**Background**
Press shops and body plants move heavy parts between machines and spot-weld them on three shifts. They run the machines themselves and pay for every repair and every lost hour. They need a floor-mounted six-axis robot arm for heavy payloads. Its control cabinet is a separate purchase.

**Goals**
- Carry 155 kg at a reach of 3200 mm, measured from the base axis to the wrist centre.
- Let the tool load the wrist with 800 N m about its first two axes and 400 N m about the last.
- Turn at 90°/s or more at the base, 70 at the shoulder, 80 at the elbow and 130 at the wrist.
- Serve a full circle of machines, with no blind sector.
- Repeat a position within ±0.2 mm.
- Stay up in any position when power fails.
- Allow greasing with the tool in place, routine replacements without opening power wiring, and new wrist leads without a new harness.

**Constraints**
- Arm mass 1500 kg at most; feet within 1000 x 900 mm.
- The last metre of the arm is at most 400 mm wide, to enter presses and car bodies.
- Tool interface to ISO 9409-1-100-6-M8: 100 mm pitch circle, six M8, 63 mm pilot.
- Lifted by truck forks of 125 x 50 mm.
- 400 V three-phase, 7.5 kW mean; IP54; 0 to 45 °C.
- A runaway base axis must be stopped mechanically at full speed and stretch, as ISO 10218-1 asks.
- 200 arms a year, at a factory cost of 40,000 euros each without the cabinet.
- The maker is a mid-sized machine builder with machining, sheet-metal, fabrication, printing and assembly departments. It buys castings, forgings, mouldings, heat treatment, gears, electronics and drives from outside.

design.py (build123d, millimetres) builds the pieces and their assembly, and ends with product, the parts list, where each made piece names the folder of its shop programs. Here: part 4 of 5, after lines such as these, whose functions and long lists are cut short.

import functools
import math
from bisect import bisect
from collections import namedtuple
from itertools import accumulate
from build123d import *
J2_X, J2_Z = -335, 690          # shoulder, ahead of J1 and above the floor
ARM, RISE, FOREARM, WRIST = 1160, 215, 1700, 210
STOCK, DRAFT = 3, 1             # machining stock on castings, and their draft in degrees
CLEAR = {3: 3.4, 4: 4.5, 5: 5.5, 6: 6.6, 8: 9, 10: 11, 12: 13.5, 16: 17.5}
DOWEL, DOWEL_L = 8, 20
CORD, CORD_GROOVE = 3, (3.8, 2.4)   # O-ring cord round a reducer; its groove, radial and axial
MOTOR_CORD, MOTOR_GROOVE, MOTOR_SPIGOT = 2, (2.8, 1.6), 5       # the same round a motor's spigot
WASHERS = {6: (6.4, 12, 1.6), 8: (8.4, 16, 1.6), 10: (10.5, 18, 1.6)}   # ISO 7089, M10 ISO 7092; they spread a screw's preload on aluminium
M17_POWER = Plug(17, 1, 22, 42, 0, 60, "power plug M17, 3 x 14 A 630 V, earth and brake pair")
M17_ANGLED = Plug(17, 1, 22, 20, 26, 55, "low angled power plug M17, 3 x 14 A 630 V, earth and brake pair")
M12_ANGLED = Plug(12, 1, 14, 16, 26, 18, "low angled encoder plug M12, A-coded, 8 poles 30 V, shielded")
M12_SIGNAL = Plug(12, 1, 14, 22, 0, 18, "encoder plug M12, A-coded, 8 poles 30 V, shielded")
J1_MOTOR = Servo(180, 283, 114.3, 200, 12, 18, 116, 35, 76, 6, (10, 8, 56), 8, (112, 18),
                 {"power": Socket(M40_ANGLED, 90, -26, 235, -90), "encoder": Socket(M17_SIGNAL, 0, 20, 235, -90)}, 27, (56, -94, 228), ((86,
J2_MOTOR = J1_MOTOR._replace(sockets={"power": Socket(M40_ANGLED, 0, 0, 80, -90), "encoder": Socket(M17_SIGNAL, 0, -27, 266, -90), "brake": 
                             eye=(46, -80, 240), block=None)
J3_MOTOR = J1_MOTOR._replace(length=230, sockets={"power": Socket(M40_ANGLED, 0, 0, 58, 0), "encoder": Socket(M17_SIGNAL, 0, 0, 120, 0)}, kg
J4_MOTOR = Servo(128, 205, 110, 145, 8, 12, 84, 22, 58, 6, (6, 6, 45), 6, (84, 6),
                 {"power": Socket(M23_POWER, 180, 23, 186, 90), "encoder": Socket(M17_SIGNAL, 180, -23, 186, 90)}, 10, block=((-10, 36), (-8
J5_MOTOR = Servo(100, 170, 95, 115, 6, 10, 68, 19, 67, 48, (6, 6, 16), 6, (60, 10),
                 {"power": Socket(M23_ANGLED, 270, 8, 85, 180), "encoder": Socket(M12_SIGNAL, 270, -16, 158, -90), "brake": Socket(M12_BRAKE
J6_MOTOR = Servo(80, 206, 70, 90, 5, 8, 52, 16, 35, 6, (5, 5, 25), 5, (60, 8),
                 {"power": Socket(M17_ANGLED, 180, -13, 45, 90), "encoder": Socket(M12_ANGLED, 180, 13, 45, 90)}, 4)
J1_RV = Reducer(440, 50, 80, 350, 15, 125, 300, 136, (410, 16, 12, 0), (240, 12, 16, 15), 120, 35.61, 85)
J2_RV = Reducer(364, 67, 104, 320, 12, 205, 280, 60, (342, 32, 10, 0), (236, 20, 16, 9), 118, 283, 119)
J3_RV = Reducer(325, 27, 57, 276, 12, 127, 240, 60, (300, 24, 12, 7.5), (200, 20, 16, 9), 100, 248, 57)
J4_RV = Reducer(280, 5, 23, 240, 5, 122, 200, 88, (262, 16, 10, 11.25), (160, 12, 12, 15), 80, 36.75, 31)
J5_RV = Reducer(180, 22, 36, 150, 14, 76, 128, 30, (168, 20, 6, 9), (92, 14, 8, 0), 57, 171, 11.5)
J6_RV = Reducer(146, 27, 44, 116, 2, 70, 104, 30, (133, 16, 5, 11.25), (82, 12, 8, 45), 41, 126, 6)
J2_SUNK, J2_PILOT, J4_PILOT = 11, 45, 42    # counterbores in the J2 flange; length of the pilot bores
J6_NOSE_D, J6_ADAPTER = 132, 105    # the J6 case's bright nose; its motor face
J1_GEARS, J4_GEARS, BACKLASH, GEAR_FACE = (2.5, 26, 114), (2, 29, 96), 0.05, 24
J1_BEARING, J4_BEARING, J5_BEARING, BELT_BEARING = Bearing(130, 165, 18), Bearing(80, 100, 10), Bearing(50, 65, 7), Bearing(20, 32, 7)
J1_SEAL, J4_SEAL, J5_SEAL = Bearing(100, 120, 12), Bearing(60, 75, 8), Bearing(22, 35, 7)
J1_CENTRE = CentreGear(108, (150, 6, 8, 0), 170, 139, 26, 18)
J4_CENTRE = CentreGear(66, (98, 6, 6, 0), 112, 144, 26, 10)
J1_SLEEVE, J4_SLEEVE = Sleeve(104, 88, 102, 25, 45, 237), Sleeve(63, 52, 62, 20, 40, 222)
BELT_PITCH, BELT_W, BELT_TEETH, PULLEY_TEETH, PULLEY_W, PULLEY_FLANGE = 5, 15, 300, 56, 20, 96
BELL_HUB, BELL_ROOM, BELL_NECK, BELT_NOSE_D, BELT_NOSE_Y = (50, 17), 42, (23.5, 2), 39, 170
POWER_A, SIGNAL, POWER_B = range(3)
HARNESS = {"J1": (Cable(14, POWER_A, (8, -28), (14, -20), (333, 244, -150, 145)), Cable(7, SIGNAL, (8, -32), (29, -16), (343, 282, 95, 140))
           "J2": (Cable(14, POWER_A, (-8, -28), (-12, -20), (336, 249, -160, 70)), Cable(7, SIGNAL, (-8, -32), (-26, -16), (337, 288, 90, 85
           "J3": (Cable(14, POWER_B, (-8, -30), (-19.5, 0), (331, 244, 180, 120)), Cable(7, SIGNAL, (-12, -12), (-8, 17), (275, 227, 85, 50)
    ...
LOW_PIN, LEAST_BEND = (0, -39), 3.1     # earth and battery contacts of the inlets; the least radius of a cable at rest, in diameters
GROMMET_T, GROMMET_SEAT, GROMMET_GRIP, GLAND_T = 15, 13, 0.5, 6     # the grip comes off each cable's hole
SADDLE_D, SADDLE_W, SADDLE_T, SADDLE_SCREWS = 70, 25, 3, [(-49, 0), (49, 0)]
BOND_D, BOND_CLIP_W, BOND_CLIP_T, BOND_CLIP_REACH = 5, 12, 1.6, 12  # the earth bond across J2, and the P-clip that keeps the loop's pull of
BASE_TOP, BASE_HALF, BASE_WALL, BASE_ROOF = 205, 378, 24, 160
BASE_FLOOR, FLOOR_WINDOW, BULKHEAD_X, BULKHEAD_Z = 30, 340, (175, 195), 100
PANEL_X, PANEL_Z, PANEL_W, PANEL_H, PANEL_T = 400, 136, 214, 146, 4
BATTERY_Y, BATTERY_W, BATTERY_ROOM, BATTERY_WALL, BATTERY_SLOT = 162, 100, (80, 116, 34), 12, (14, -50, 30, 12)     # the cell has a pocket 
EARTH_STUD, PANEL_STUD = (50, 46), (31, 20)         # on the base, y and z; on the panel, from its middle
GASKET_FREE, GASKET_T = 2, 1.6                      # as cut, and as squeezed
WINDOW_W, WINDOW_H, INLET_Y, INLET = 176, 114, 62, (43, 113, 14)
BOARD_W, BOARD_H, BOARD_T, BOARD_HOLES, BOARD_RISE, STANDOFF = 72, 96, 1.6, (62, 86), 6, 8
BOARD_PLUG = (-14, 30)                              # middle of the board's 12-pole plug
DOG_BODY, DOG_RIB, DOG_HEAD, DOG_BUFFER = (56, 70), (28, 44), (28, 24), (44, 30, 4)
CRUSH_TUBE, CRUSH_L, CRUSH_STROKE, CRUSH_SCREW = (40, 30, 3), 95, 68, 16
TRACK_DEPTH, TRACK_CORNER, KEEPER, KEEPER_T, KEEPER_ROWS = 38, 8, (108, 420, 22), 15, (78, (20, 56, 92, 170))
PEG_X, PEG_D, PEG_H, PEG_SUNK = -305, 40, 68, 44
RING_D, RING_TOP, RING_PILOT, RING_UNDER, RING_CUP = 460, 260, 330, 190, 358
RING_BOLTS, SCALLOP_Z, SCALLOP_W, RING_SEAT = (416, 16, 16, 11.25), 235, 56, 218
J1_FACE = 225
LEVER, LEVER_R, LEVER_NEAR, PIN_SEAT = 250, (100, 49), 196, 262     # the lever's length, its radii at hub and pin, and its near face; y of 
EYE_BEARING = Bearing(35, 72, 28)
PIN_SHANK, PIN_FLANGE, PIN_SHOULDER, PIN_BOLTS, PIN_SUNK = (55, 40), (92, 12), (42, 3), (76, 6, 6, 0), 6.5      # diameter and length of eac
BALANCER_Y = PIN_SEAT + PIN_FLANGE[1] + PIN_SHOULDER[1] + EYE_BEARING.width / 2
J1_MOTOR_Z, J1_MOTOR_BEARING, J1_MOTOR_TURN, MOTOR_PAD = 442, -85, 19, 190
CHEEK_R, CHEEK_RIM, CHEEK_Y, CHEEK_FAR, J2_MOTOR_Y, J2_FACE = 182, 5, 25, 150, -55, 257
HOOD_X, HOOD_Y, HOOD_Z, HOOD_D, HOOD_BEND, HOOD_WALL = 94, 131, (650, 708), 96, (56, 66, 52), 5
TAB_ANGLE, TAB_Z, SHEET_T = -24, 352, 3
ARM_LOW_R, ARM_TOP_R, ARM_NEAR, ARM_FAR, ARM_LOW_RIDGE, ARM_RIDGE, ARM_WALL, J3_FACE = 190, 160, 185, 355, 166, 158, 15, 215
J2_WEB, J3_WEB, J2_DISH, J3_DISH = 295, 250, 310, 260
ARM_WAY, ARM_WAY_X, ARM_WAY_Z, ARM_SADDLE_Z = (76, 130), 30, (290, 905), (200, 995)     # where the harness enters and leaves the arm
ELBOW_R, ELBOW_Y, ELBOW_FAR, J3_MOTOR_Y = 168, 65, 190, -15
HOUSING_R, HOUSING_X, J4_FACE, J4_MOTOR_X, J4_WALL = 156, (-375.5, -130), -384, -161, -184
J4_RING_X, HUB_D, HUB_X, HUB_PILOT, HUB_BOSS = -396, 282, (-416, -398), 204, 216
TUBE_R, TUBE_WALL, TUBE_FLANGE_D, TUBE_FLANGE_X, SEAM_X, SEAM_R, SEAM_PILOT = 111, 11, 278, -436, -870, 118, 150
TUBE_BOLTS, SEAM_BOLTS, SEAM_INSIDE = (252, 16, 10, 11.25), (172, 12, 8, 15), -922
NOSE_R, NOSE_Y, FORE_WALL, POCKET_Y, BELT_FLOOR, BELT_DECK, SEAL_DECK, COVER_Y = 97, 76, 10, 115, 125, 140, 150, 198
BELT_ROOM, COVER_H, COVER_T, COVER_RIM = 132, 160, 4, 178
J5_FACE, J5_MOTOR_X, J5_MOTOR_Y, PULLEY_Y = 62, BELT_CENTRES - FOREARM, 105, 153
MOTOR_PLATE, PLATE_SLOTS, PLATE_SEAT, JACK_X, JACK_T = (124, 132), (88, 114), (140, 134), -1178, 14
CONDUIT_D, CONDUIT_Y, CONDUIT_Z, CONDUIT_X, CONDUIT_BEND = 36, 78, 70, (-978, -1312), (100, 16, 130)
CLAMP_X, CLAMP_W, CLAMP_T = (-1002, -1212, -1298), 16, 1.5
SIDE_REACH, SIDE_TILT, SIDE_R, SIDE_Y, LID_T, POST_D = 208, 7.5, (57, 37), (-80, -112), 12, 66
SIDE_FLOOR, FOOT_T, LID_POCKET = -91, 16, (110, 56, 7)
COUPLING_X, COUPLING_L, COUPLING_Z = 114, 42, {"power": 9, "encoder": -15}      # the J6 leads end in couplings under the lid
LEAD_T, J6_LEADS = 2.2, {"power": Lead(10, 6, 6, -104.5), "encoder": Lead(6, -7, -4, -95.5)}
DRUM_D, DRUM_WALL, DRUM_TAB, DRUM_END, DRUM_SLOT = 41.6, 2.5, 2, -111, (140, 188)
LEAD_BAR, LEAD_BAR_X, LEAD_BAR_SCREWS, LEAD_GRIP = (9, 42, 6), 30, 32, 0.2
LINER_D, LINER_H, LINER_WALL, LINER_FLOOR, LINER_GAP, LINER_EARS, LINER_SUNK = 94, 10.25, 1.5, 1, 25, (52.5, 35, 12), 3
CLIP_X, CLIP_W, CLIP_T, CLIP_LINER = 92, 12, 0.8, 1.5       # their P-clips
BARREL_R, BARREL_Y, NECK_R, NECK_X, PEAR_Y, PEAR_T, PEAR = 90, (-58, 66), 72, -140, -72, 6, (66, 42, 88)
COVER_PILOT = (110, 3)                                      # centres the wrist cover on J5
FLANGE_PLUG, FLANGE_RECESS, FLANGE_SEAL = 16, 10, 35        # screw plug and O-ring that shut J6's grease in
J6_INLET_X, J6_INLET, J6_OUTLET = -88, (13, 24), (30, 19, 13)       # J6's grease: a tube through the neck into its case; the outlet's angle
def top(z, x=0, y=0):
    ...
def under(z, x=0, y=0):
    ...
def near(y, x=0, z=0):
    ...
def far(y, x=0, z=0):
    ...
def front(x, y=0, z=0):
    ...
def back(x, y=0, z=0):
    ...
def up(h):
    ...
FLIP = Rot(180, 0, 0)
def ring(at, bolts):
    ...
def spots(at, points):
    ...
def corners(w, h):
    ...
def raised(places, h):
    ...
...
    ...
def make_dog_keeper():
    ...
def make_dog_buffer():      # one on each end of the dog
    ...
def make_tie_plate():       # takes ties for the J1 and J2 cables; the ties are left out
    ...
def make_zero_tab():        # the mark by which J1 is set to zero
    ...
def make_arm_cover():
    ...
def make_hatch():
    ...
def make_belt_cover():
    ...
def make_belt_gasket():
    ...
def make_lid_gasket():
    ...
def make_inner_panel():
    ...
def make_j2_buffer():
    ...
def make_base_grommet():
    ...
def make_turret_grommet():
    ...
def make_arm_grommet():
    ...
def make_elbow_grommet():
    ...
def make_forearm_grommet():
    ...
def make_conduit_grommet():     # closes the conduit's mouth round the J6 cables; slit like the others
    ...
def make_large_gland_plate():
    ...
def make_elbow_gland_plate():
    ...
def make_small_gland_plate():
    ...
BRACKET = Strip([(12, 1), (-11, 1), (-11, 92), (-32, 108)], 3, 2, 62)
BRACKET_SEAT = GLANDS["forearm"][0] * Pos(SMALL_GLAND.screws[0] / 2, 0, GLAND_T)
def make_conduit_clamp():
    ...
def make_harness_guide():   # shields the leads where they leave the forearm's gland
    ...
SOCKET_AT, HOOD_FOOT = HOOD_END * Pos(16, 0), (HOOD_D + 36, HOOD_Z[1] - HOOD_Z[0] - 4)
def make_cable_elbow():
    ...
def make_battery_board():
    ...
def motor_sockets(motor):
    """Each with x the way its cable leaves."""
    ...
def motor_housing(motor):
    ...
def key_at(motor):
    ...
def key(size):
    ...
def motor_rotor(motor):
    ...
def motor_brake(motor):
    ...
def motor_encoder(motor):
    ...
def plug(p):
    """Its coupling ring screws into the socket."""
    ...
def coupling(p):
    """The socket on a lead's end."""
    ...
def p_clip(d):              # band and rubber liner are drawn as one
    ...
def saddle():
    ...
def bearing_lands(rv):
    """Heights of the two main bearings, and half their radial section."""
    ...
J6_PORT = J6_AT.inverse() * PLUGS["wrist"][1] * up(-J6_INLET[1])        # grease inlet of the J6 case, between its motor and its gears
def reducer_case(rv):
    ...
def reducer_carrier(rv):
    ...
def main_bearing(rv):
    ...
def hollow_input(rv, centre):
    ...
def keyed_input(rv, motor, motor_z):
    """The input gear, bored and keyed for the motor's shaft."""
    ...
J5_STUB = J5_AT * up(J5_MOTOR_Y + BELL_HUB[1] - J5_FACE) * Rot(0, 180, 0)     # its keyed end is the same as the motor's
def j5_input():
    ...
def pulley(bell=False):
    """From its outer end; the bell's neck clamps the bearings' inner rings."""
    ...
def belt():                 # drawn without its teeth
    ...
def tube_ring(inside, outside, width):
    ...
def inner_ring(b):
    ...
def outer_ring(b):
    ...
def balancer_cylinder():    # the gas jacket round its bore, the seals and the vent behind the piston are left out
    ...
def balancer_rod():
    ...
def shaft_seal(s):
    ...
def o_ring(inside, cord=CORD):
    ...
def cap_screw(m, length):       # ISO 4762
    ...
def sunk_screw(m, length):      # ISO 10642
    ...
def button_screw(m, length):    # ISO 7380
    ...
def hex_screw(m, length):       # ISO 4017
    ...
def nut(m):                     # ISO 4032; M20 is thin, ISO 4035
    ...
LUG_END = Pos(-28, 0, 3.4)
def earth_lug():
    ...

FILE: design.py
BOND_EYE = back(0, BOND_CLIP_REACH, BOND_D / 2 + BOND_CLIP_T)


def bond_clip():    # its two tabs and its lining are drawn as one
    half = BOND_CLIP_W / 2
    with BuildPart() as clip:
        pad(top(0), span((-half, half), (-half, BOND_CLIP_REACH)), BOND_CLIP_T)
        pad(BOND_EYE * up(-half), disc(BOND_D + 2 * BOND_CLIP_T), BOND_CLIP_W)
        pad(BOND_EYE * up(-half), disc(BOND_D), BOND_CLIP_W, CUT)
        pad(top(0), disc(CLEAR[6]), BOND_CLIP_T, CUT)
    return clip.part


def dowel():
    r = DOWEL / 2
    return turned([(0, 0), (r - 0.8, 0), (r, 0.8), (r, DOWEL_L - 0.8), (r - 0.8, DOWEL_L), (0, DOWEL_L)])


def screw_plug(m):              # DIN 908
    length, collar, socket, deep = {10: (8, 14, 5, 5), 16: (12, 21, 8, 7.5)}[m]
    with BuildPart() as screw:
        spin(top(0), [(0, -length), (m / 2, -length), (m / 2, 0), (collar / 2, 0), (collar / 2, 3), (0, 3)])
        with BuildSketch(Plane.XY.offset(3)):
            RegularPolygon(socket / 2, 6, major_radius=False)
        extrude(amount=-deep, mode=CUT)
    return screw.part


def taper_plug():               # DIN 906 M8x1
    with BuildPart() as screw:
        pad(top(0), disc(8), -8)
        with BuildSketch():
            RegularPolygon(2, 6, major_radius=False)
        extrude(amount=-4, mode=CUT)
    return screw.part


def grease_tube():
    r, length = J6_INLET[0] / 2, J6_INLET[1]
    return turned([(2.5, -8), (5, -8), (5, 0), (r, 0), (r, length), (5, length), (5, length - 10), (2.5, length - 10)])


def standoff():
    with BuildPart() as post:
        with BuildSketch():
            RegularPolygon(2.75, 6, major_radius=False)
        extrude(amount=STANDOFF)
        pad(top(0), disc(3), -6)
        pad(top(STANDOFF), disc(3), -6, CUT)
    return post.part


def inlet():
    """Rectangular bulkhead connector; its screws come from inside."""
    w, h, t = INLET
    with BuildPart() as hood:
        pad(top(0), oblong(w, h, 4), t - 4)
        pad(top(t - 4), oblong(w - 4, h - 22, 4), 4)
        pad(top(0), oblong(w - 8, h - 29, 3), -PANEL_T - 14)
        pad(top(t), oblong(w - 10, h - 30, 2), -8, CUT)
        pad(spots(top(0), INLET_SCREWS), disc(4), t - 5, CUT)
    return hood.part


def user_socket():
    return turned([(0, -18), (10, -18), (10, 0), (14, 0), (14, 36), (10, 36), (10, 26), (0, 26)])


def conduit():
    r, (bend, angle, tail) = CONDUIT_D / 2, CONDUIT_BEND

    def ribbed(length):
        n = int(length // 7)
        return [(r - 1.5, 0)] + [(q, length * (k + t) / n) for k in range(n) for q, t in ((r, 0), (r, 0.55), (r - 1, 0.65), (r - 1, 0.9))] + [(r, length), (r - 1.5, length)]

    with BuildPart() as hose:
        spin(back(CONDUIT_X[1], CONDUIT_Y, CONDUIT_Z), ribbed(CONDUIT_X[0] - CONDUIT_X[1]))
        revolve(back(CONDUIT_X[1], CONDUIT_Y, CONDUIT_Z) * disc(CONDUIT_D, CONDUIT_D - 3), Axis((CONDUIT_X[1], 0, CONDUIT_Z - bend), (0, -1, 0)), angle)
        spin(CONDUIT_MOUTH, ribbed(tail))
    return hose.part


# ================================================================ where the drives sit
J1_GEAR_AT = J1_AT * Rot(0, 0, J1_MOTOR_BEARING)
J1_ROTOR_AT = J1_MOTOR_AT * Rot(0, 0, J1_MOTOR_BEARING - J1_MOTOR_TURN + 180 + 180 / J1_GEARS[1])
J4_GEAR_AT, J4_ROTOR_AT = ELBOW_AT * J4_AT, ELBOW_AT * J4_MOTOR_AT * Rot(0, 0, 180 / J4_GEARS[1])
# Axis: motor, its place, its rotor's place, reducer, its place, the link with the motor, the link on the output
Drive = namedtuple("Drive", "motor at rotor rv rv_at link output")
DRIVES = {
    "J1": Drive(J1_MOTOR, J1_MOTOR_AT, J1_ROTOR_AT, J1_RV, J1_AT, "turret", "base"),
    "J2": Drive(J2_MOTOR, J2_MOTOR_AT, J2_MOTOR_AT, J2_RV, J2_AT, "turret", "upper arm"),
    "J3": Drive(J3_MOTOR, ELBOW_AT * J3_MOTOR_AT, ELBOW_AT * J3_MOTOR_AT, J3_RV, ELBOW_AT * J3_AT, "elbow", "upper arm"),
    "J4": Drive(J4_MOTOR, ELBOW_AT * J4_MOTOR_AT, J4_ROTOR_AT, J4_RV, ELBOW_AT * J4_AT, "elbow", "forearm"),
    "J5": Drive(J5_MOTOR, FORE_AT * J5_MOTOR_AT, FORE_AT * J5_MOTOR_AT, J5_RV, FORE_AT * J5_AT, "forearm", "wrist"),
    "J6": Drive(J6_MOTOR, WRIST_AT * J6_MOTOR_AT, WRIST_AT * J6_MOTOR_AT, J6_RV, WRIST_AT * J6_AT, "wrist", "flange")}
J1, J2, J3, J4, J5, J6 = DRIVES.values()
OUTPUT_AT = {"J1": J1_AT, "J2": ARM_AT * near(J2_FACE), "J3": ARM_AT * near(J3_FACE, 0, ARM), "J4": J4.rv_at, "J5": WRIST_AT * far(J5_FACE), "J6": J6.rv_at}
PANEL_FACE, EARTH_INSIDE = PANEL_AT * up(GASKET_T + PANEL_T), EARTH_AT * up(-REAR_WALL) * FLIP
STUD_AT, STUD_INSIDE, BOARD_AT = PANEL_FACE * Pos(PANEL_STUD), PANEL_AT * Pos(*PANEL_STUD, GASKET_T) * FLIP, BOARD_SEAT * up(STANDOFF)
SIDE_HERE, PEAR_AT, STUB_AT = FORE_AT * SIDE_AT, WRIST_AT * near(PEAR_Y), FORE_AT * J5_STUB
J5_BEARING_AT = PEAR_AT * up(PEAR_T + SPIGOT_SHOULDER[1])
DRUM_AT, LINER_AT = PEAR_AT * up(-COVER_PILOT[1]), SIDE_HERE * near(SIDE_FLOOR)
BAR_AT = DRUM_AT * up(-DRUM_TAB) * FLIP
BELT_BEARING_AT = [FORE_AT * far(BELT_NOSE_Y - k * BELT_BEARING.width, -FOREARM) for k in (2, 1)]
PULLEY_AT = [at * up(-J5_MOTOR.collar - PULLEY_W) for at in (J5.at, STUB_AT)]
PINION_AT = {"J1": J1_ROTOR_AT * up(-J1_MOTOR.collar - J1_PINION_L), "J4": J4_ROTOR_AT * up(-J4_MOTOR.collar - J4_PINION_L)}
END_WASHER = {"J1": (9, 42, 4), "J4": (6.6, 28, 2.5), "J5": (6.6, 26, 3), "Balancer": (11, 42, 6)}
PIN_AT = [ANCHOR_AT, ARM_AT * LEVER_AT]
PIVOT_AT = [at * up(BALANCER_Y - PIN_SEAT) for at in PIN_AT]
BALANCER_LINE = PIVOT_AT[1].position - PIVOT_AT[0].position
CYLINDER_AT, ROD_AT = (Plane(at.position, BALANCER_LINE * side, (0, 1, 0)).location for at, side in zip(PIVOT_AT, (1, -1)))
LINK_AT = {"base": Location(), "turret": Location(), "upper arm": ARM_AT, "elbow": ELBOW_AT, "forearm": FORE_AT, "wrist": WRIST_AT}
PLUG_AT = [(link, LINK_AT[link] * p) for link, places in PLUGS.items() for p in places]
DOWEL_AT = [*RING_DOWEL, *(p for axis in ("J1", "J2", "J3", "J4", "J5") for p in out_dowel(OUTPUT_AT[axis], DRIVES[axis].rv)), FORE_AT * TUBE_DOWEL[0], FORE_AT * SEAM_DOWEL[0],
            *out_dowel(OUTPUT_AT["J6"], J6_RV), *(SIDE_HERE * p * FLIP for p in FOOT_DOWELS)]
GLAND_AT = {link: LINK_AT[link] * at for link, (at, _) in GLANDS.items()}
BOND_CLIP_AT = gland_holes("turret")[-1] * up(GLAND_T)
SADDLE_AT = [*(ARM_AT * at for at in ARM_SADDLES), ELBOW_AT * ELBOW_SADDLE_AT]
# A lug for each power inlet, the two of the bond across J2, and the two of the panel's bond; the paint is masked under them
LUG_AT = [EARTH_INSIDE, EARTH_INSIDE * up(1) * Rot(0, 0, 180), TURRET_BOND, ARM_AT * ARM_BOND, EARTH_INSIDE * up(2) * Rot(0, 0, 30), STUD_INSIDE * Rot(0, 0, -90)]
FLANGE_AT = WRIST_AT * back(-WRIST)
DOG_BUFFER_AT = [DOG_AT * Rot(0, 0, turn) * far(DOG_BODY[1] / 2, 0, DOG_BUFFER[1] / 2 + 1) for turn in (0, 180)]
BONDED = (8.7, 14, 1)       # sealing washers under the earth studs, which pass into the connector box
SQUEEZED = up((GASKET_T - GASKET_FREE) / 2)


def on(frame, places, h=0):
    return [frame * p * up(h) for p in places]


def case_screws(drive, more=0):
    return raised(case_bolts(drive.rv_at, drive.rv), drive.rv.flange1 - drive.rv.flange0 + more)


def motor_screws(drive):
    return raised(motor_bolts(drive.at, drive.motor), drive.motor.flange)


def carrier_screws(axis, grip):
    return raised(out_bolts(OUTPUT_AT[axis], DRIVES[axis].rv), grip)


def gear_screws(at, centre):
    return ring(at * up(centre.seat + GEAR_FACE - centre.bolts[2] - 1), centre.bolts)


def gland_screws(link):
    """Two of the forearm's hold the harness guide too, and one of the turret's the bond clip."""
    under = {"forearm": (0, 0, BRACKET.t, BRACKET.t), "turret": (0, 0, 0, BOND_CLIP_T)}.get(link, (0, 0, 0, 0))
    return [p * up(t) for p, t in zip(on(LINK_AT[link], gland_holes(link), GLAND_T), under)]


def saddle_screws(saddles):
    return [p for at in saddles for p in spots(at * up(SADDLE_T), SADDLE_SCREWS)]

# Washers under the screws that carry the forearm and the wrist on aluminium: thread, and their seats
# The seats of the tube's and the seam's washers are back-spot-faced through their holes; they are drawn as cast
SEATS = {"J4 case": (10, case_screws(J4, J4_FACE + J4_RV.flange0 - J4_RING_X - J4_RING_SUNK)), "Tube": (10, on(FORE_AT, TUBE_HOLES, HUB_X[0] - TUBE_FLANGE_X)),
         "Seam": (8, on(FORE_AT, SEAM_HOLES, SEAM_X - SEAM_INSIDE)), "J5 carrier": (8, carrier_screws("J5", WRIST_GRIP)), "Plate": (6, on(FORE_AT, PLATE_HOLES, PLATE_T))}


def on_washers(name):
    m, seats = SEATS[name]
    return raised(seats, WASHERS[m][2])


CAP, BUTTON, HEX, SUNK = "ISO4762", "ISO7380", "ISO4017", "ISO10642"
# Standard, thread, length, body, places of the heads. Socket screws are class 12.9, countersunk ones 10.9; those on gears, pulleys, stops and the balancer's pins are set with threadlocker.
SCREWS = {
    "Ring screw": (CAP, 16, 40, "base", raised(RING_HOLES, RING_SEAT - BASE_TOP)),
    "Keeper screw": (SUNK, 10, 35, "base", spots(KEEPER_AT * up(KEEPER_T), KEEPER_SCREWS)),
    "Crush tube screw": (CAP, 6, 14, "base", raised(CRUSH_AT, CRUSH_TUBE[2])),
    "Panel screw": (BUTTON, 6, 16, "base", spots(PANEL_FACE, PANEL_SCREWS)),
    "Inlet screw": (BUTTON, 4, 12, "base", [p for at in INLET_AT for p in spots(PANEL_AT * up(GASKET_T) * at * FLIP, INLET_SCREWS)]),
    "Battery cover screw": (BUTTON, 6, 16, "base", spots(BATTERY_AT * up(GASKET_T + PANEL_T), BATTERY_SCREWS)),
    "Board screw": (BUTTON, 3, 6, "base", spots(BOARD_AT * up(BOARD_T), corners(*BOARD_HOLES))),
    "Earth screw": (HEX, 8, 45, "base", [EARTH_AT * up(BONDED[2])]),
    "Panel earth screw": (HEX, 8, 20, "base", [STUD_AT * up(BONDED[2])]),
    "Base gland screw": (CAP, 6, 18, "base", gland_screws("base")),
    "J1 carrier screw": (CAP, 16, 60, "base", carrier_screws("J1", J1_FACE - RING_UNDER)),
    "J1 gear screw": (CAP, 8, 25, "J1 gear", gear_screws(J1_GEAR_AT, J1_CENTRE)),
    "J1 case screw": (CAP, 12, 50, "turret", case_screws(J1)),
    "J1 motor screw": (CAP, 12, 35, "turret", motor_screws(J1)),
    "J1 pinion screw": (CAP, 8, 20, "J1 rotor", [PINION_AT["J1"] * FLIP * up(END_WASHER["J1"][2])]),
    "Peg screw": (CAP, 10, 70, "turret", [PEG_AT * up(PEG_H - 11)]),
    "Turret screw": (BUTTON, 6, 12, "turret", spots(TIE_AT * up(SHEET_T), TIE_SCREWS) + spots(TAB_AT * up(SHEET_T), TAB_SCREWS)),
    "Elbow foot screw": (CAP, 6, 16, "turret", spots(HOOD_AT * up(7), HOOD_SCREWS)),
    "Turret gland screw": (CAP, 6, 18, "turret", gland_screws("turret")),
    "Turret bond screw": (HEX, 8, 16, "turret", [LUG_AT[2] * up(3)]),
    "J2 case screw": (CAP, 10, 45, "turret", case_screws(J2, -J2_SUNK)),
    "J2 motor screw": (CAP, 12, 35, "turret", motor_screws(J2)),
    "J2 carrier screw": (CAP, 16, 70, "upper arm", carrier_screws("J2", J2_WEB - J2_FACE)),
    "Anchor pin screw": (CAP, 6, 20, "turret", ring(PIN_AT[0] * up(PIN_FLANGE[1] - PIN_SUNK), PIN_BOLTS)),
    "Lever pin screw": (CAP, 6, 20, "upper arm", ring(PIN_AT[1] * up(PIN_FLANGE[1] - PIN_SUNK), PIN_BOLTS)),
    "Anchor end screw": (CAP, 10, 20, "turret", raised(PIVOT_AT[:1], EYE_BEARING.width / 2 + END_WASHER["Balancer"][2])),
    "Lever end screw": (CAP, 10, 20, "upper arm", raised(PIVOT_AT[1:], EYE_BEARING.width / 2 + END_WASHER["Balancer"][2])),
    "J3 carrier screw": (CAP, 16, 60, "upper arm", carrier_screws("J3", J3_WEB - J3_FACE)),
    "Arm cover screw": (BUTTON, 6, 12, "upper arm", spots(ARM_AT * ARM_HATCH_AT * up(SHEET_T), ARM_HATCH_SCREWS)),
    "Arm saddle screw": (CAP, 8, 16, "upper arm", saddle_screws(SADDLE_AT[:2])),
    "Arm bond screw": (HEX, 8, 16, "upper arm", [LUG_AT[3] * up(3)]),
    "Elbow saddle screw": (CAP, 8, 16, "elbow", saddle_screws(SADDLE_AT[2:])),
    "Elbow gland screw": (CAP, 6, 18, "elbow", gland_screws("elbow")),
    "J3 case screw": (CAP, 12, 50, "elbow", case_screws(J3)),
    "J3 motor screw": (CAP, 12, 35, "elbow", motor_screws(J3)),
    "J4 gear screw": (CAP, 6, 25, "J4 gear", gear_screws(J4_GEAR_AT, J4_CENTRE)),
    "J4 case screw": (CAP, 10, 45, "elbow", on_washers("J4 case")),
    "J4 motor screw": (CAP, 8, 25, "elbow", motor_screws(J4)),
    "J4 pinion screw": (CAP, 6, 35, "J4 rotor", [PINION_AT["J4"] * FLIP * up(END_WASHER["J4"][2])]),
    "J4 carrier screw": (CAP, 12, 40, "forearm", carrier_screws("J4", HUB_GRIP)),
    "Tube screw": (CAP, 10, 40, "forearm", on_washers("Tube")),
    "Seam screw": (CAP, 8, 70, "forearm", on_washers("Seam")),
    "Forearm gland screw": (CAP, 6, 18, "forearm", gland_screws("forearm")),
    "Hatch screw": (BUTTON, 4, 8, "forearm", spots(FORE_AT * HATCH_AT * up(SHEET_T), HATCH_SCREWS)),
    "J5 case screw": (CAP, 6, 30, "forearm", case_screws(J5)),
    "J5 motor screw": (CAP, 6, 18, "forearm", motor_screws(J5)),
    "Plate screw": (BUTTON, 6, 20, "forearm", on_washers("Plate")),
    "Block screw": (CAP, 5, 22, "forearm", spots(FORE_AT * JACK_AT * up(JACK_T), JACK_SCREWS)),
    "Tension screw": (HEX, 5, 40, "forearm", [FORE_AT * front(J5_MOTOR_X - MOTOR_PLATE[0] / 2 - 40, POCKET_Y - JACK_Z, z) for z in JACK_PUSH]),
    "Motor pulley screw": (BUTTON, 6, 14, "J5 rotor", [PULLEY_AT[0] * FLIP * up(END_WASHER["J5"][2])]),
    "Input pulley screw": (BUTTON, 6, 14, "J5 input", [PULLEY_AT[1] * FLIP * up(END_WASHER["J5"][2])]),
    "Inner screw": (BUTTON, 4, 10, "forearm", on(FORE_AT, spots(INNER_AT, INNER_SCREWS) + CLAMP_AT, CLAMP_T)),
    "Foot screw": (CAP, 6, 25, "forearm", on(SIDE_HERE, FOOT_SCREWS, BELT_FLOOR - POCKET_Y)),
    "Clip screw": (BUTTON, 5, 10, "forearm", on(SIDE_HERE, CLIP_AT.values(), 2 * CLIP_T)),
    "Liner screw": (BUTTON, 4, 25, "forearm", spots(LINER_AT * up(2 * LINER_H - LINER_SUNK), LINER_SCREWS)),
    "Lid screw": (CAP, 3, 12, "forearm", spots(SIDE_HERE * near(SIDE_Y[1]) * up(GASKET_T + LID_T - 7), LID_SCREWS)),
    "Belt cover screw": (BUTTON, 4, 12, "forearm", spots(FORE_AT * COVER_AT * up(GASKET_T + COVER_T), COVER_SCREWS)),
    "J5 carrier screw": (CAP, 8, 25, "wrist", on_washers("J5 carrier")),
    "J6 motor screw": (CAP, 5, 16, "wrist", motor_screws(J6)),
    "J6 case screw": (CAP, 5, 30, "wrist", case_screws(J6)),
    "Wrist cover screw": (CAP, 3, 8, "wrist", spots(PEAR_AT * up(PEAR_T - 3.2), PEAR_SCREWS)),
    "Lead clamp screw": (BUTTON, 4, 16, "wrist", spots(BAR_AT * up(LEAD_BAR[2]), BAR_SCREWS)),
    "J6 carrier screw": (CAP, 8, 30, "flange", carrier_screws("J6", FLANGE_T - 10)),
}


@functools.cache
def screw(standard, m, length):
    return {CAP: cap_screw, BUTTON: button_screw, HEX: hex_screw, SUNK: sunk_screw}[standard](m, length)


def many(places, piece):
    return [p * piece for p in places]


def screws(name):
    return many(SCREWS[name][4], screw(*SCREWS[name][:3]))


def washers(name):
    m, seats = SEATS[name]
    return many(seats, tube_ring(*WASHERS[m]))


def main_bearings(drive):
    return many([drive.rv_at * up(z) for z, _ in bearing_lands(drive.rv)[0]], main_bearing(drive.rv))


def o_ring_at(drive):
    return drive.rv_at * up(drive.rv.flange1 + CORD_GROOVE[1] / 2)


def motor_o_ring(drive):
    return drive.at * up(-MOTOR_GROOVE[1] / 2) * o_ring(round(drive.motor.pilot), MOTOR_CORD)


def plug_at(drive, job):
    """Where a plug screws in, and its kind."""
    if drive is J6:
        return SIDE_HERE * COUPLING_AT[job], J6_PLUGS[job]
    return drive.at * motor_sockets(drive.motor)[job], drive.motor.sockets[job].plug


def fitted_plug(drive, job):
    at, kind = plug_at(drive, job)
    return at * plug(kind)


J6_SOCKET_AT = {job: J6.at * at for job, at in motor_sockets(J6_MOTOR).items()}


# ================================================================ harness
def xyz(place):
    return [round(v, 3) for v in place.position]


def way(place):
    return [round(v, 6) for v in Plane(place).z_dir]


def station(body, frame, point, heading):
    return body, (frame * Pos(point)).position, Plane(frame * Plane((0, 0, 0), z_dir=heading).location).z_dir


def beside(stations, offset):
    """One cable's points along a bundle's way; it keeps its place in the bundle, which doesn't twist."""
    shift, last, points = Vector(*offset, 0), Vector(0, 0, 1), []
    for body, point, heading in stations:
        if last.cross(heading).length > 1e-6:
            shift = shift.rotate(Axis((0, 0, 0), last.cross(heading)), last.get_angle(heading))
        points.append((body, point + shift, heading))
        last = heading
    return points


def held(body, at):
    """The straight run through a grommet, whose middle is at."""
    return [station(body, at, (0, 0, side * 12), (0, 0, 1)) for side in (-1, 1)]


def in_gland(link, turn=Location()):
    return held(link, GLAND_AT[link] * up(-GROMMET_SEAT / 2) * turn)


def in_saddle(body, at):
    return held(body, at * up(SADDLE_D / 2) * Rot(90, 0, 0))


HERE = Location()
# J1 twists the bundle between the first two grommets, and J4 between the last two; J2 and J3 each swing a free loop on the far side, clear of the upper arm; J2's dips under the balancer.
HELD = [in_gland("base", FLIP), in_gland("turret"), *map(in_saddle, ("upper arm", "upper arm", "elbow"), SADDLE_AT), in_gland("elbow"), in_gland("forearm")]
THROUGH_J1 = [*HELD[0], station("base", HERE, (96, 0, BULKHEAD_Z), (-1, 0, 0)), station("base", HERE, (0, 0, 195), (0, 0, 1)), station("turret", HERE, (0, 0, 440), (0, 0, 1))]
THROUGH_WALL = [station("turret", HERE, (66, -24, 560), (0.8, 0, 0.6)), *HELD[1]]
J2_LOOP = [station("turret", HERE, point, heading) for point, heading in (
    ((135, 160, 540), (0, 0.5, -0.87)), ((150, BALANCER_Y, 450), (-0.1, 1, 0.05)), ((180, 412, 545), (-0.1, 0.62, 0.78)), ((5, 515, 685), (-0.85, 0.5, 0.18)), ((-125, 560, 725), (-1, 0.25, -0.09)),
    ((J2_X, 470, J2_Z), (0, -1, 0)))]
INSIDE_THE_ARM = [station("upper arm", ARM_AT, (ARM_WAY_X, y, z), (0, slope, 1)) for y, z, slope in (
    (ARM_FAR - ARM_WALL / 2, ARM_WAY_Z[0], -1.3), (285, ARM_WAY_Z[0] + 130, 0), (285, ARM_WAY_Z[1] - 130, 0), (ARM_FAR - ARM_WALL / 2, ARM_WAY_Z[1], 1.3))]
J3_LOOP = [station("upper arm", ARM_AT, (0, 470, ARM), (0, 1, 0)), station("elbow", ELBOW_AT, (-35, 550, 160), (-0.55, -0.1, 0.85)),
           station("elbow", ELBOW_AT, (-290, 450, 305), (-0.7, -0.7, 0.15)), station("elbow", ELBOW_AT, (-395, 240, 335), (0, -1, 0.2))]
UP_THE_ARM = [*J2_LOOP, *HELD[2], *INSIDE_THE_ARM, *HELD[3], *J3_LOOP, *HELD[4], station("elbow", ELBOW_AT, (-175, 130, 328), (0.85, -0.2, -0.45)), *HELD[5]]
THROUGH_J4 = [station("elbow", FORE_AT, (15, 50, 20), (0, -1, -0.4)), station("elbow", FORE_AT, (-50, 0, 0), (-1, 0, 0)), station("elbow", FORE_AT, (-170, 0, 0), (-1, 0, 0)),
              station("forearm", FORE_AT, (-430, 0, 0), (-1, 0, 0)), station("forearm", FORE_AT, (-650, 30, -55), (-1, 0, 0)), *HELD[6]]
TO_THE_WRIST = [station("forearm", FORE_AT, (-943, CONDUIT_Y / 2, CONDUIT_Z / 2), (0.2, 0.73, 0.65)), station("forearm", FORE_AT, (CONDUIT_X[0] - 4, CONDUIT_Y, CONDUIT_Z), (-1, 0, 0)),
                station("forearm", FORE_AT, (CONDUIT_X[1], CONDUIT_Y, CONDUIT_Z), (-1, 0, 0)), station("forearm", FORE_AT * CONDUIT_MOUTH, (0, 0, CONDUIT_BEND[2] - 28), (0, 0, -1)),
                station("forearm", FORE_AT * CONDUIT_MOUTH, (0, 0, 2), (0, 0, -1)), station("forearm", SIDE_HERE, (SIDE_REACH - 4, CONDUIT_Y - 36, 0), (0, -1, 0)),
                station("forearm", SIDE_HERE, (SIDE_REACH + 4, -72, 0), (0, -1, 0))]
TO_THE_FOREARM = THROUGH_J1 + THROUGH_WALL + UP_THE_ARM + THROUGH_J4


def grommet_at(k):
    """Turned so that its holes lie as the cables do."""
    stations = TO_THE_FOREARM[:TO_THE_FOREARM.index(HELD[k][0]) + 1]
    _, point, heading = stations[-1]
    return Plane((point + HELD[k][1][1]) / 2, beside(stations, (1, 0))[-1][1] - point, heading).location * up(-GROMMET_T / 2)


def conduit_grommet_at():
    """The same, in the straight end of the conduit."""
    stations = TO_THE_FOREARM + TO_THE_WRIST[:5]
    _, point, heading = stations[-1]
    return Plane(point, beside(stations, (1, 0))[-1][1] - point, heading).location * up(-GROMMET_T)


def at_plug(drive, job):
    """A cable's end: on the side or spout of a motor's plug, or on the end of a coupling's."""
    at, p = plug_at(drive, job)
    if drive is J6:
        return station("forearm", at, (0, 0, p.height), (0, 0, -1))
    return station(drive.link, at, (p.spout or p.d / 2, 0, p.height - p.d / 2), (-1, 0, 0))


def brake_lead(drive):
    """The brake pair comes with the power cable, and goes on from that plug toward the motor's tail."""
    at, p = plug_at(drive, "power")
    tail = Plane(drive.at).z_dir
    return [(drive.link, (at * up(p.height - p.d / 2)).position + tail * (p.d / 2), tail), at_plug(drive, "brake")]


def rounded(body, frame, points, radius):
    """Stations along straight runs from point to point, whose corners are bent to radius; the two ends are left out."""
    points, stations = [Vector(p) for p in points], []
    for a, b, c in zip(points, points[1:], points[2:]):
        into, away = (b - a).normalized(), (c - b).normalized()
        angle, inward = math.radians(into.get_angle(away)), (away - into * into.dot(away)).normalized()
        start, steps = b - into * (radius * math.tan(angle / 2)), math.ceil(angle / 0.8)
        for turn in (angle * k / steps for k in range(steps + 1)):
            point = start + into * (radius * math.sin(turn)) + inward * (radius * (1 - math.cos(turn)))
            bend = station(body, frame, point, into * math.cos(turn) + inward * math.sin(turn))
            stations += [bend] * (not stations or (bend[1] - stations[-1][1]).length > 2)
    return stations


def j6_lead(job):
    """From the motor's plug under the clamp, through the drum, round the coil and out to its coupling."""
    lead, p = J6_LEADS[job], J6_MOTOR.sockets[job].plug
    first = station("wrist", J6_SOCKET_AT[job], (p.spout, 0, p.height - p.d / 2), (1, 0, 0))
    (x, y, z), tab, r = (WRIST_AT.inverse() * Pos(first[1])).position, PEAR_Y + COVER_PILOT[1] + DRUM_TAB + LEAD_T / 2, (DRUM_D + LEAD_T) / 2 + 0.3
    way_in = [(x, y, z), (LEAD_BAR_X + 16, y, lead.across), (LEAD_BAR_X + 16, tab, lead.across), (lead.down, tab, lead.across), (lead.down, lead.y, lead.across), (-r, lead.y, 7), (-r, lead.y, -9)]
    start, end, outer = 210, 330 + 3 * 360, LINER_D / 2 - LINER_WALL - 2
    coil = [station("forearm", SIDE_HERE * near(lead.y) * Rot(0, 0, angle), (r + (outer - r) * (angle - start) / (end - start), 0, 0), (0.03, 1, 0)) for angle in range(start, end + 1, 40)]
    return [first, *rounded("wrist", WRIST_AT, way_in, LEAST_BEND * LEAD_T), *coil, station("forearm", SIDE_HERE * COUPLING_AT[job], (0, 0, -COUPLING_L), (0, 0, 1))]


def at_lug(body, k, way=1):
    return station(body, LUG_AT[k] * LUG_END, (0, 0, 0), (way, 0, 0))


def from_inlet(inlet, pin):
    return station("base", PANEL_AT * INLET_AT[inlet], (*pin, 2 * GASKET_T - 14), (0, 0, -1))


def service_loop(c):
    first, gland, (rear, fore, y, z) = from_inlet(c.inlet, c.pin), beside(HELD[0], c.place)[0][1], c.loop
    points = [first[1], (rear, first[1].Y, first[1].Z), (rear, y, z), (fore, y, z), (fore, gland.Y, gland.Z), gland]
    return [first, *(s for s in rounded("base", HERE, points, LEAST_BEND * c.d) if min((s[1] - end).length for end in (first[1], gland)) > 2)]


def slack_lead(d, first, points, last, finish):
    """An earth or battery lead; it is looped on the floor of the box, and is longer than the cables need."""
    return cable(d, [first, *rounded("base", HERE, [first[1], *points, last[1]], LEAST_BEND * d), last], finish)


def cable(d, points, finish="black rubber"):
    return {"d": d, "finish": finish, "through": [[body, [round(v, 2) for v in point], [round(v, 4) for v in heading]] for body, point, heading in points]}

def harness():
    arm = THROUGH_J1 + THROUGH_WALL + UP_THE_ARM
    ways = {"J1": THROUGH_J1, "J2": THROUGH_J1, "J3": arm, "J4": arm, "J5": TO_THE_FOREARM, "J6": TO_THE_FOREARM + TO_THE_WRIST}
    # From the bundle to the power plug, and to the encoder plug
    tails = {
        "J1": ([], [station("turret", HERE, (84, -42, 510), (0.75, -0.45, 0.45)), station("turret", J1.at, (111, J1_MOTOR.sockets["encoder"].across, 180), (0, 0, 1))]),
        "J2": ([station("turret", HERE, (-70, -30, 620), (-0.65, 0, 0.75)), station("turret", HERE, (-170, -30, 682), (-1, -0.2, 0.25))],
               [station("turret", HERE, (-84, -36, 590), (-0.7, -0.25, 0.65)), station("turret", HERE, (-205, -130, 650), (-0.35, -1, 0.1))]),
        "J3": ([station("elbow", ELBOW_AT, (80, 55, 225), (0.55, -0.7, -0.45))],
               [station("elbow", ELBOW_AT, (94, 55, 240), (0.55, -0.7, -0.45)), station("elbow", ELBOW_AT, (111, J3_MOTOR_Y - J3_MOTOR.sockets["encoder"].z, 80), (0, 0, -1))]),
        "J4": [[station("elbow", FORE_AT, (72, -10, 20 + 14 * k), (0.1, -1, -0.1)), station("elbow", FORE_AT, (78, -160, 46 * k - 23), (0, -1, 0))] for k in (0, 1)],
        "J5": ([], [station("forearm", FORE_AT, (-1030, -12, 62), (-1, 0, 0.2))]),
        "J6": ([], [])}
    cables = [cable(c.d, [*service_loop(c), *beside(stations, c.place), *tail, at_plug(DRIVES[axis], job)])
              for axis, stations in ways.items() for job, c, tail in zip(("power", "encoder"), HARNESS[axis], tails[axis])]
    cables += [cable(LEAD_T, j6_lead(job)) for job in J6_LEADS] + [cable(5, brake_lead(drive)) for drive in (J2, J5)]
    user, = HARNESS["user"]
    cables.append(cable(user.d, [*service_loop(user), *beside(THROUGH_J1 + THROUGH_WALL, user.place), station("turret", HERE, (HOOD_X + 25, HOOD_Y, HOOD_Z[0] + 15), (-0.3, 0, 1)),
                                 station("turret", SOCKET_AT, (0, 0, -18), (0, 0, 1))]))
    lug, loop = at_lug("turret", 2, -1), beside(THROUGH_J1 + THROUGH_WALL + J2_LOOP, (0, -16))[1 - len(J2_LOOP):]
    eye = (BOND_CLIP_AT * BOND_EYE).position
    to_the_loop = rounded("turret", HERE, [lug[1], lug[1] + (0, 0, 12), lug[1] + (18, 9, 22), eye - (17, 0, 0), eye + (28, 0, 0), loop[0][1]], LEAST_BEND * BOND_D)
    cables.append(cable(BOND_D, [lug, *to_the_loop, *loop, at_lug("upper arm", 3)], "green rubber"))
    low, floor, stud, (_, pin_y, pin_z) = PANEL_Z + LOW_PIN[1], BASE_FLOOR + 5, EARTH_STUD[1], (BOARD_AT * Pos(BOARD_PLUG)).position
    wall = [at_lug("base", k)[1].X for k in (0, 1, 4, 5)]
    earths = [(from_inlet(POWER_A, LOW_PIN), [(352, -INLET_Y, low), (352, -INLET_Y, floor), (228, -INLET_Y, floor), (228, -24, floor), (wall[0], -24, stud)], at_lug("base", 0)),
              (from_inlet(POWER_B, LOW_PIN), [(346, INLET_Y, low), (346, INLET_Y, floor), (228, INLET_Y, floor), (228, 120, floor), (wall[1], 120, stud)], at_lug("base", 1)),
              (at_lug("base", 5, -1), [(x, PANEL_STUD[0], z) for x, z in ((wall[3], 90), (345, 90), (345, floor), (240, floor))] + [(240, -4, floor), (wall[2], -4, 77)], at_lug("base", 4))]
    cables += [slack_lead(5, *earth, "green rubber") for earth in earths]
    slot = PANEL_Z + BATTERY_SLOT[1]
    to_the_inlet = [(x, pin_y, z) for x, z in ((395, pin_z), (395, slot), (335, slot), (335, 44), (214, 44))] + [(214, -42, 44), (330, -42, 44), (356, 0, low)]
    _, contact, heading = from_inlet(SIGNAL, LOW_PIN)
    cables.append(slack_lead(4, station("base", BOARD_AT, (*BOARD_PLUG, BOARD_T), (0, 0, 1)), to_the_inlet, ("base", contact, -heading), "red rubber"))
    return cables


if __name__ == "__main__":
    assembly = Compound(children=[
        make_base(),  # Base-1
        make_j1_ring(),  # J1 ring-1
        top(J1_FACE - J1_SLEEVE.foot) * make_j1_sleeve(),  # J1 sleeve-1
        DOG_AT * make_stop_dog(),  # Stop dog-1
        *many(DOG_BUFFER_AT, make_dog_buffer()),  # Dog buffer
        *many(CRUSH_AT, make_crush_tube()),  # Crush tube
        KEEPER_AT * make_dog_keeper(),  # Dog keeper-1
        PANEL_AT * SQUEEZED * make_panel_gasket(),  # Panel gasket-1
        PANEL_AT * up(GASKET_T) * make_connector_panel(),  # Connector panel-1
        *many([PANEL_FACE * at * SQUEEZED for at in INLET_AT], make_inlet_gasket()),  # Inlet gasket
        *many([EARTH_AT, STUD_AT], tube_ring(*BONDED)),  # Earth seal
        PANEL_FACE * INLET_AT[POWER_A] * up(GASKET_T) * inlet(),  # Power inlet-1
        PANEL_FACE * INLET_AT[SIGNAL] * up(GASKET_T) * inlet(),  # Signal inlet-1
        PANEL_FACE * INLET_AT[POWER_B] * up(GASKET_T) * inlet(),  # Second power inlet-1
        *many(spots(BOARD_SEAT, corners(*BOARD_HOLES)), standoff()),  # Standoff
        BOARD_AT * make_battery_board(),  # Battery board-1
        BATTERY_AT * SQUEEZED * make_battery_gasket(),  # Battery gasket-1
        BATTERY_AT * up(GASKET_T) * make_battery_cover(),  # Battery cover-1
        *many(LUG_AT, earth_lug()),  # Earth lug
        *many(raised([LUG_AT[k] for k in (4, 2, 3, 5)], 1), tube_ring(8.1, 14.8, 2)),  # Earth lock washer
        *many(raised(LUG_AT[4:], 3), nut(8)),  # Earth nut
        make_turret(),  # Turret-1
        J1_GEAR_AT * up(J1_CENTRE.seat) * make_j1_centre_gear(),  # J1 centre gear-1
        J1_AT * up(J1_CENTRE.seat + J1_CENTRE.body) * inner_ring(J1_BEARING),  # J1 gear bearing inner ring-1
        J1_AT * up(J1_CENTRE.seat + J1_CENTRE.body) * outer_ring(J1_BEARING),  # J1 gear bearing outer ring-1
        J1_AT * up(J1_CENTRE.seat + J1_CENTRE.body + J1_BEARING.width + 18) * FLIP * shaft_seal(J1_SEAL),  # J1 sleeve seal-1
        PINION_AT["J1"] * make_j1_pinion(),  # J1 pinion-1
        PINION_AT["J1"] * FLIP * tube_ring(*END_WASHER["J1"]),  # J1 end washer-1
        PEG_AT * make_stop_peg(),  # Stop peg-1
        TIE_AT * make_tie_plate(),  # Tie plate-1
        TAB_AT * make_zero_tab(),  # Zero tab-1
        *many(BUFFER_AT, make_j2_buffer()),  # J2 buffer
        make_cable_elbow(),  # Cable elbow-1
        SOCKET_AT * user_socket(),  # User socket-1
        SOCKET_AT * up(-HOOD_WALL - 10) * nut(20),  # Socket nut-1
        ARM_AT * make_upper_arm(),  # Upper arm-1
        ARM_AT * ARM_HATCH_AT * make_arm_cover(),  # Arm cover-1
        *many(raised(PIN_AT, -PIN_SHANK[1]), make_balancer_pin()),  # Balancer pin
        CYLINDER_AT * balancer_cylinder(),  # Balancer cylinder-1
        ROD_AT * balancer_rod(),  # Balancer rod-1
        *many(raised(PIVOT_AT, -EYE_BEARING.width / 2), inner_ring(EYE_BEARING)),  # Balancer bearing
        *many(raised(PIVOT_AT, EYE_BEARING.width / 2), tube_ring(*END_WASHER["Balancer"])),  # Balancer end washer
        ELBOW_AT * make_elbow_housing(),  # Elbow housing-1
        FORE_AT * make_j4_ring(),  # J4 ring-1
        J4_GEAR_AT * up(J4_CENTRE.seat) * make_j4_centre_gear(),  # J4 centre gear-1
        J4_GEAR_AT * up(J4_CENTRE.seat + J4_CENTRE.body) * inner_ring(J4_BEARING),  # J4 gear bearing inner ring-1
        J4_GEAR_AT * up(J4_CENTRE.seat + J4_CENTRE.body) * outer_ring(J4_BEARING),  # J4 gear bearing outer ring-1
        J4_GEAR_AT * up(J4_CENTRE.seat + J4_CENTRE.body + J4_BEARING.width + 12) * FLIP * shaft_seal(J4_SEAL),  # J4 sleeve seal-1
        PINION_AT["J4"] * make_j4_pinion(),  # J4 pinion-1
        PINION_AT["J4"] * FLIP * tube_ring(*END_WASHER["J4"]),  # J4 end washer-1
        FORE_AT * back(HUB_FRONT) * make_j4_hub(),  # J4 hub-1
        J4.rv_at * up(-J4_SLEEVE.foot) * make_j4_sleeve(),  # J4 sleeve-1
        FORE_AT * make_forearm_tube(),  # Forearm tube-1
        FORE_AT * HATCH_AT * make_hatch(),  # Hatch-1
        FORE_AT * make_forearm_front(),  # Forearm front-1
        FORE_AT * BRACKET_SEAT * make_harness_guide(),  # Harness guide-1
        FORE_AT * INNER_AT * make_inner_panel(),  # Inner panel-1
        FORE_AT * near(POCKET_Y, J5_MOTOR_X) * make_motor_plate(),  # Motor plate-1
        FORE_AT * JACK_AT * make_tension_block(),  # Tension block-1
        J5.rv_at * up(J5_RV.length + STOCK + 0.5 + J5_SEAL.width) * FLIP * shaft_seal(J5_SEAL),  # J5 input seal-1
        *many(BELT_BEARING_AT, inner_ring(BELT_BEARING)),  # Belt bearing inner ring
        *many(BELT_BEARING_AT, outer_ring(BELT_BEARING)),  # Belt bearing outer ring
        PULLEY_AT[0] * pulley(),  # J5 pulley-1
        PULLEY_AT[1] * pulley(bell=True),  # J5 input pulley-1
        *many([p * FLIP for p in PULLEY_AT], tube_ring(*END_WASHER["J5"])),  # J5 end washer
        FORE_AT * far(PULLEY_Y + (PULLEY_W - BELT_W) / 2, COVER_AT.position.X) * belt(),  # J5 belt-1
        FORE_AT * COVER_AT * SQUEEZED * make_belt_gasket(),  # Belt gasket-1
        FORE_AT * COVER_AT * up(GASKET_T) * make_belt_cover(),  # Belt cover-1
        FORE_AT * conduit(),  # Conduit-1
        conduit_grommet_at() * make_conduit_grommet(),  # Conduit grommet-1
        *many([FORE_AT * p * Rot(0, 0, 90) for p in CLAMP_AT], make_conduit_clamp()),  # Conduit clamp
        SIDE_HERE * make_side_housing(),  # Side housing-1
        SIDE_HERE * near(SIDE_Y[1]) * SQUEEZED * make_lid_gasket(),  # Lid gasket-1
        SIDE_HERE * near(SIDE_Y[1]) * up(GASKET_T) * make_side_lid(),  # Side lid-1
        J5_BEARING_AT * inner_ring(J5_BEARING),  # Wrist bearing inner ring-1
        J5_BEARING_AT * outer_ring(J5_BEARING),  # Wrist bearing outer ring-1
        WRIST_AT * make_wrist_body(),  # Wrist body-1
        PEAR_AT * make_wrist_cover(),  # Wrist cover-1
        DRUM_AT * make_cable_drum(),  # Cable drum-1
        BAR_AT * make_lead_clamp(),  # Lead clamp-1
        *many([LINER_AT, LINER_AT * up(2 * LINER_H) * FLIP], make_coil_liner()),  # Coil liner
        J6.rv_at * J6_PORT * grease_tube(),  # Grease tube-1
        FLANGE_AT * make_tool_flange(),  # Tool flange-1
        FLANGE_AT * OUTLET_AT * up(-0.5) * taper_plug(),  # Outlet plug-1
        FLANGE_AT * under(FLANGE_RECESS) * screw_plug(FLANGE_PLUG),  # Flange plug-1
        FLANGE_AT * up(FLANGE_T - MOTOR_GROOVE[1] / 2) * o_ring(FLANGE_SEAL, MOTOR_CORD),  # Flange O-ring-1
        *many(raised(DOWEL_AT, -DOWEL_L / 2), dowel()),  # Dowel
        *many([at for _, at in PLUG_AT], screw_plug(10)),  # Grease plug
        grommet_at(0) * make_base_grommet(),  # Base grommet-1
        grommet_at(1) * make_turret_grommet(),  # Turret grommet-1
        *many([grommet_at(k) for k in (2, 3, 4)], make_arm_grommet()),  # Arm grommet
        grommet_at(5) * make_elbow_grommet(),  # Elbow grommet-1
        grommet_at(6) * make_forearm_grommet(),  # Forearm grommet-1
        *many([GLAND_AT["base"], GLAND_AT["turret"]], make_large_gland_plate()),  # Large gland plate
        GLAND_AT["elbow"] * make_elbow_gland_plate(),  # Elbow gland plate-1
        GLAND_AT["forearm"] * make_small_gland_plate(),  # Small gland plate-1
        *many(SADDLE_AT, saddle()),  # Saddle
        BOND_CLIP_AT * bond_clip(),  # Bond clip-1
        *washers("J4 case"),  # J4 case washer
        *washers("Tube"),  # Tube washer
        *washers("Seam"),  # Seam washer
        *washers("J5 carrier"),  # J5 carrier washer
        *washers("Plate"),  # Plate washer
        *many([FORE_AT * back(JACK_X + JACK[0] / 2, POCKET_Y - JACK_Z, z) for z in JACK_PUSH], nut(5)),  # Tension nut
        J1.at * motor_housing(J1_MOTOR),  # J1 motor housing-1
        J1.rotor * motor_rotor(J1_MOTOR),  # J1 motor rotor-1
        J1.at * motor_brake(J1_MOTOR),  # J1 motor brake-1
        J1.at * motor_encoder(J1_MOTOR),  # J1 motor encoder-1
        fitted_plug(J1, "power"),  # J1 plug-1
        fitted_plug(J1, "encoder"),  # J1 encoder plug-1
        J1.rotor * key_at(J1_MOTOR) * key(J1_MOTOR.key),  # J1 key-1
        J1.rv_at * reducer_case(J1_RV),  # J1 reducer case-1
        OUTPUT_AT["J1"] * reducer_carrier(J1_RV),  # J1 reducer carrier-1
        J1_GEAR_AT * hollow_input(J1_RV, J1_CENTRE),  # J1 reducer input-1
        *main_bearings(J1),  # J1 main bearing
        o_ring_at(J1) * o_ring(J1_RV.body_d),  # J1 O-ring-1
        motor_o_ring(J1),  # J1 motor O-ring-1
        J2.at * motor_housing(J2_MOTOR),  # J2 motor housing-1
        J2.rotor * motor_rotor(J2_MOTOR),  # J2 motor rotor-1
        J2.at * motor_brake(J2_MOTOR),  # J2 motor brake-1
        J2.at * motor_encoder(J2_MOTOR),  # J2 motor encoder-1
        fitted_plug(J2, "power"),  # J2 plug-1
        fitted_plug(J2, "encoder"),  # J2 encoder plug-1
        fitted_plug(J2, "brake"),  # J2 brake plug-1
        J2.rotor * key_at(J2_MOTOR) * key(J2_MOTOR.key),  # J2 key-1
        J2.rv_at * reducer_case(J2_RV),  # J2 reducer case-1
        OUTPUT_AT["J2"] * reducer_carrier(J2_RV),  # J2 reducer carrier-1
        J2.rv_at * keyed_input(J2_RV, J2_MOTOR, J2_FACE - J2_MOTOR_Y),  # J2 reducer input-1
        *main_bearings(J2),  # J2 main bearing
        o_ring_at(J2) * o_ring(J2_RV.body_d),  # J2 O-ring-1
        motor_o_ring(J2),  # J2 motor O-ring-1
        J3.at * motor_housing(J3_MOTOR),  # J3 motor housing-1
        J3.rotor * motor_rotor(J3_MOTOR),  # J3 motor rotor-1
        J3.at * motor_brake(J3_MOTOR),  # J3 motor brake-1
        J3.at * motor_encoder(J3_MOTOR),  # J3 motor encoder-1
        fitted_plug(J3, "power"),  # J3 plug-1
        fitted_plug(J3, "encoder"),  # J3 encoder plug-1
        J3.rotor * key_at(J3_MOTOR) * key(J3_MOTOR.key),  # J3 key-1
        J3.rv_at * reducer_case(J3_RV),  # J3 reducer case-1
        OUTPUT_AT["J3"] * reducer_carrier(J3_RV),  # J3 reducer carrier-1
        J3.rv_at * keyed_input(J3_RV, J3_MOTOR, J3_FACE - J3_MOTOR_Y),  # J3 reducer input-1
        *main_bearings(J3),  # J3 main bearing
        o_ring_at(J3) * o_ring(J3_RV.body_d),  # J3 O-ring-1
        motor_o_ring(J3),  # J3 motor O-ring-1

        J4.at * motor_housing(J4_MOTOR),  # J4 motor housing-1
        J4.rotor * motor_rotor(J4_MOTOR),  # J4 motor rotor-1
        J4.at * motor_brake(J4_MOTOR),  # J4 motor brake-1
        J4.at * motor_encoder(J4_MOTOR),  # J4 motor encoder-1
        fitted_plug(J4, "power"),  # J4 plug-1
        fitted_plug(J4, "encoder"),  # J4 encoder plug-1
        J4.rotor * key_at(J4_MOTOR) * key(J4_MOTOR.key),  # J4 key-1
        J4.rv_at * reducer_case(J4_RV),  # J4 reducer case-1
        OUTPUT_AT["J4"] * reducer_carrier(J4_RV),  # J4 reducer carrier-1
        J4_GEAR_AT * hollow_input(J4_RV, J4_CENTRE),  # J4 reducer input-1
        *main_bearings(J4),  # J4 main bearing
        o_ring_at(J4) * o_ring(J4_RV.body_d),  # J4 O-ring-1
        motor_o_ring(J4),  # J4 motor O-ring-1
        J5.at * motor_housing(J5_MOTOR),  # J5 motor housing-1
        J5.rotor * motor_rotor(J5_MOTOR),  # J5 motor rotor-1
        J5.at * motor_brake(J5_MOTOR),  # J5 motor brake-1
        J5.at * motor_encoder(J5_MOTOR),  # J5 motor encoder-1
        fitted_plug(J5, "power"),  # J5 plug-1
        fitted_plug(J5, "encoder"),  # J5 encoder plug-1
        fitted_plug(J5, "brake"),  # J5 brake plug-1
        *many([at * key_at(J5_MOTOR) for at in (J5.rotor, STUB_AT)], key(J5_MOTOR.key)),  # J5 key
        J5.rv_at * reducer_case(J5_RV),  # J5 reducer case-1
        OUTPUT_AT["J5"] * reducer_carrier(J5_RV),  # J5 reducer carrier-1
        J5.rv_at * j5_input(),  # J5 reducer input-1
        *main_bearings(J5),  # J5 main bearing
        o_ring_at(J5) * o_ring(J5_RV.body_d),  # J5 O-ring-1
        J6.at * motor_housing(J6_MOTOR),  # J6 motor housing-1
        J6.rotor * motor_rotor(J6_MOTOR),  # J6 motor rotor-1
        J6.at * motor_brake(J6_MOTOR),  # J6 motor brake-1
        J6.at * motor_encoder(J6_MOTOR),  # J6 motor encoder-1
        J6_SOCKET_AT["power"] * plug(M17_ANGLED),  # J6 motor plug-1
        J6_SOCKET_AT["encoder"] * plug(M12_ANGLED),  # J6 encoder motor plug-1
        fitted_plug(J6, "power"),  # J6 plug-1
        fitted_plug(J6, "encoder"),  # J6 encoder plug-1
        SIDE_HERE * COUPLING_AT["power"] * coupling(M17_POWER),  # J6 coupling-1
        SIDE_HERE * COUPLING_AT["encoder"] * coupling(M12_SIGNAL),  # J6 encoder coupling-1
        SIDE_HERE * CLIP_AT["power"] * p_clip(M17_POWER.d),  # J6 clip-1
        SIDE_HERE * CLIP_AT["encoder"] * p_clip(M12_SIGNAL.d),  # J6 encoder clip-1
        J6.rotor * key_at(J6_MOTOR) * key(J6_MOTOR.key),  # J6 key-1
        J6.rv_at * reducer_case(J6_RV),  # J6 reducer case-1
        OUTPUT_AT["J6"] * reducer_carrier(J6_RV),  # J6 reducer carrier-1
        J6.rv_at * keyed_input(J6_RV, J6_MOTOR, J6_ADAPTER),  # J6 reducer input-1
        *main_bearings(J6),  # J6 main bearing
        o_ring_at(J6) * o_ring(J6_RV.body_d),  # J6 O-ring-1
        motor_o_ring(J6),  # J6 motor O-ring-1
        *screws("Ring screw"),  # Ring screw
        *screws("Keeper screw"),  # Keeper screw
        *screws("Crush tube screw"),  # Crush tube screw
        *screws("Panel screw"),  # Panel screw
        *screws("Inlet screw"),  # Inlet screw
        *screws("Battery cover screw"),  # Battery cover screw
        *screws("Board screw"),  # Board screw
        *screws("Earth screw"),  # Earth screw
        *screws("Panel earth screw"),  # Panel earth screw
        *screws("Base gland screw"),  # Base gland screw
        *screws("J1 carrier screw"),  # J1 carrier screw
        *screws("J1 gear screw"),  # J1 gear screw
        *screws("J1 case screw"),  # J1 case screw
        *screws("J1 motor screw"),  # J1 motor screw
        *screws("J1 pinion screw"),  # J1 pinion screw
        *screws("Peg screw"),  # Peg screw
        *screws("Turret screw"),  # Turret screw
        *screws("Elbow foot screw"),  # Elbow foot screw
        *screws("Turret gland screw"),  # Turret gland screw
        *screws("Turret bond screw"),  # Turret bond screw
        *screws("J2 case screw"),  # J2 case screw
        *screws("J2 motor screw"),  # J2 motor screw
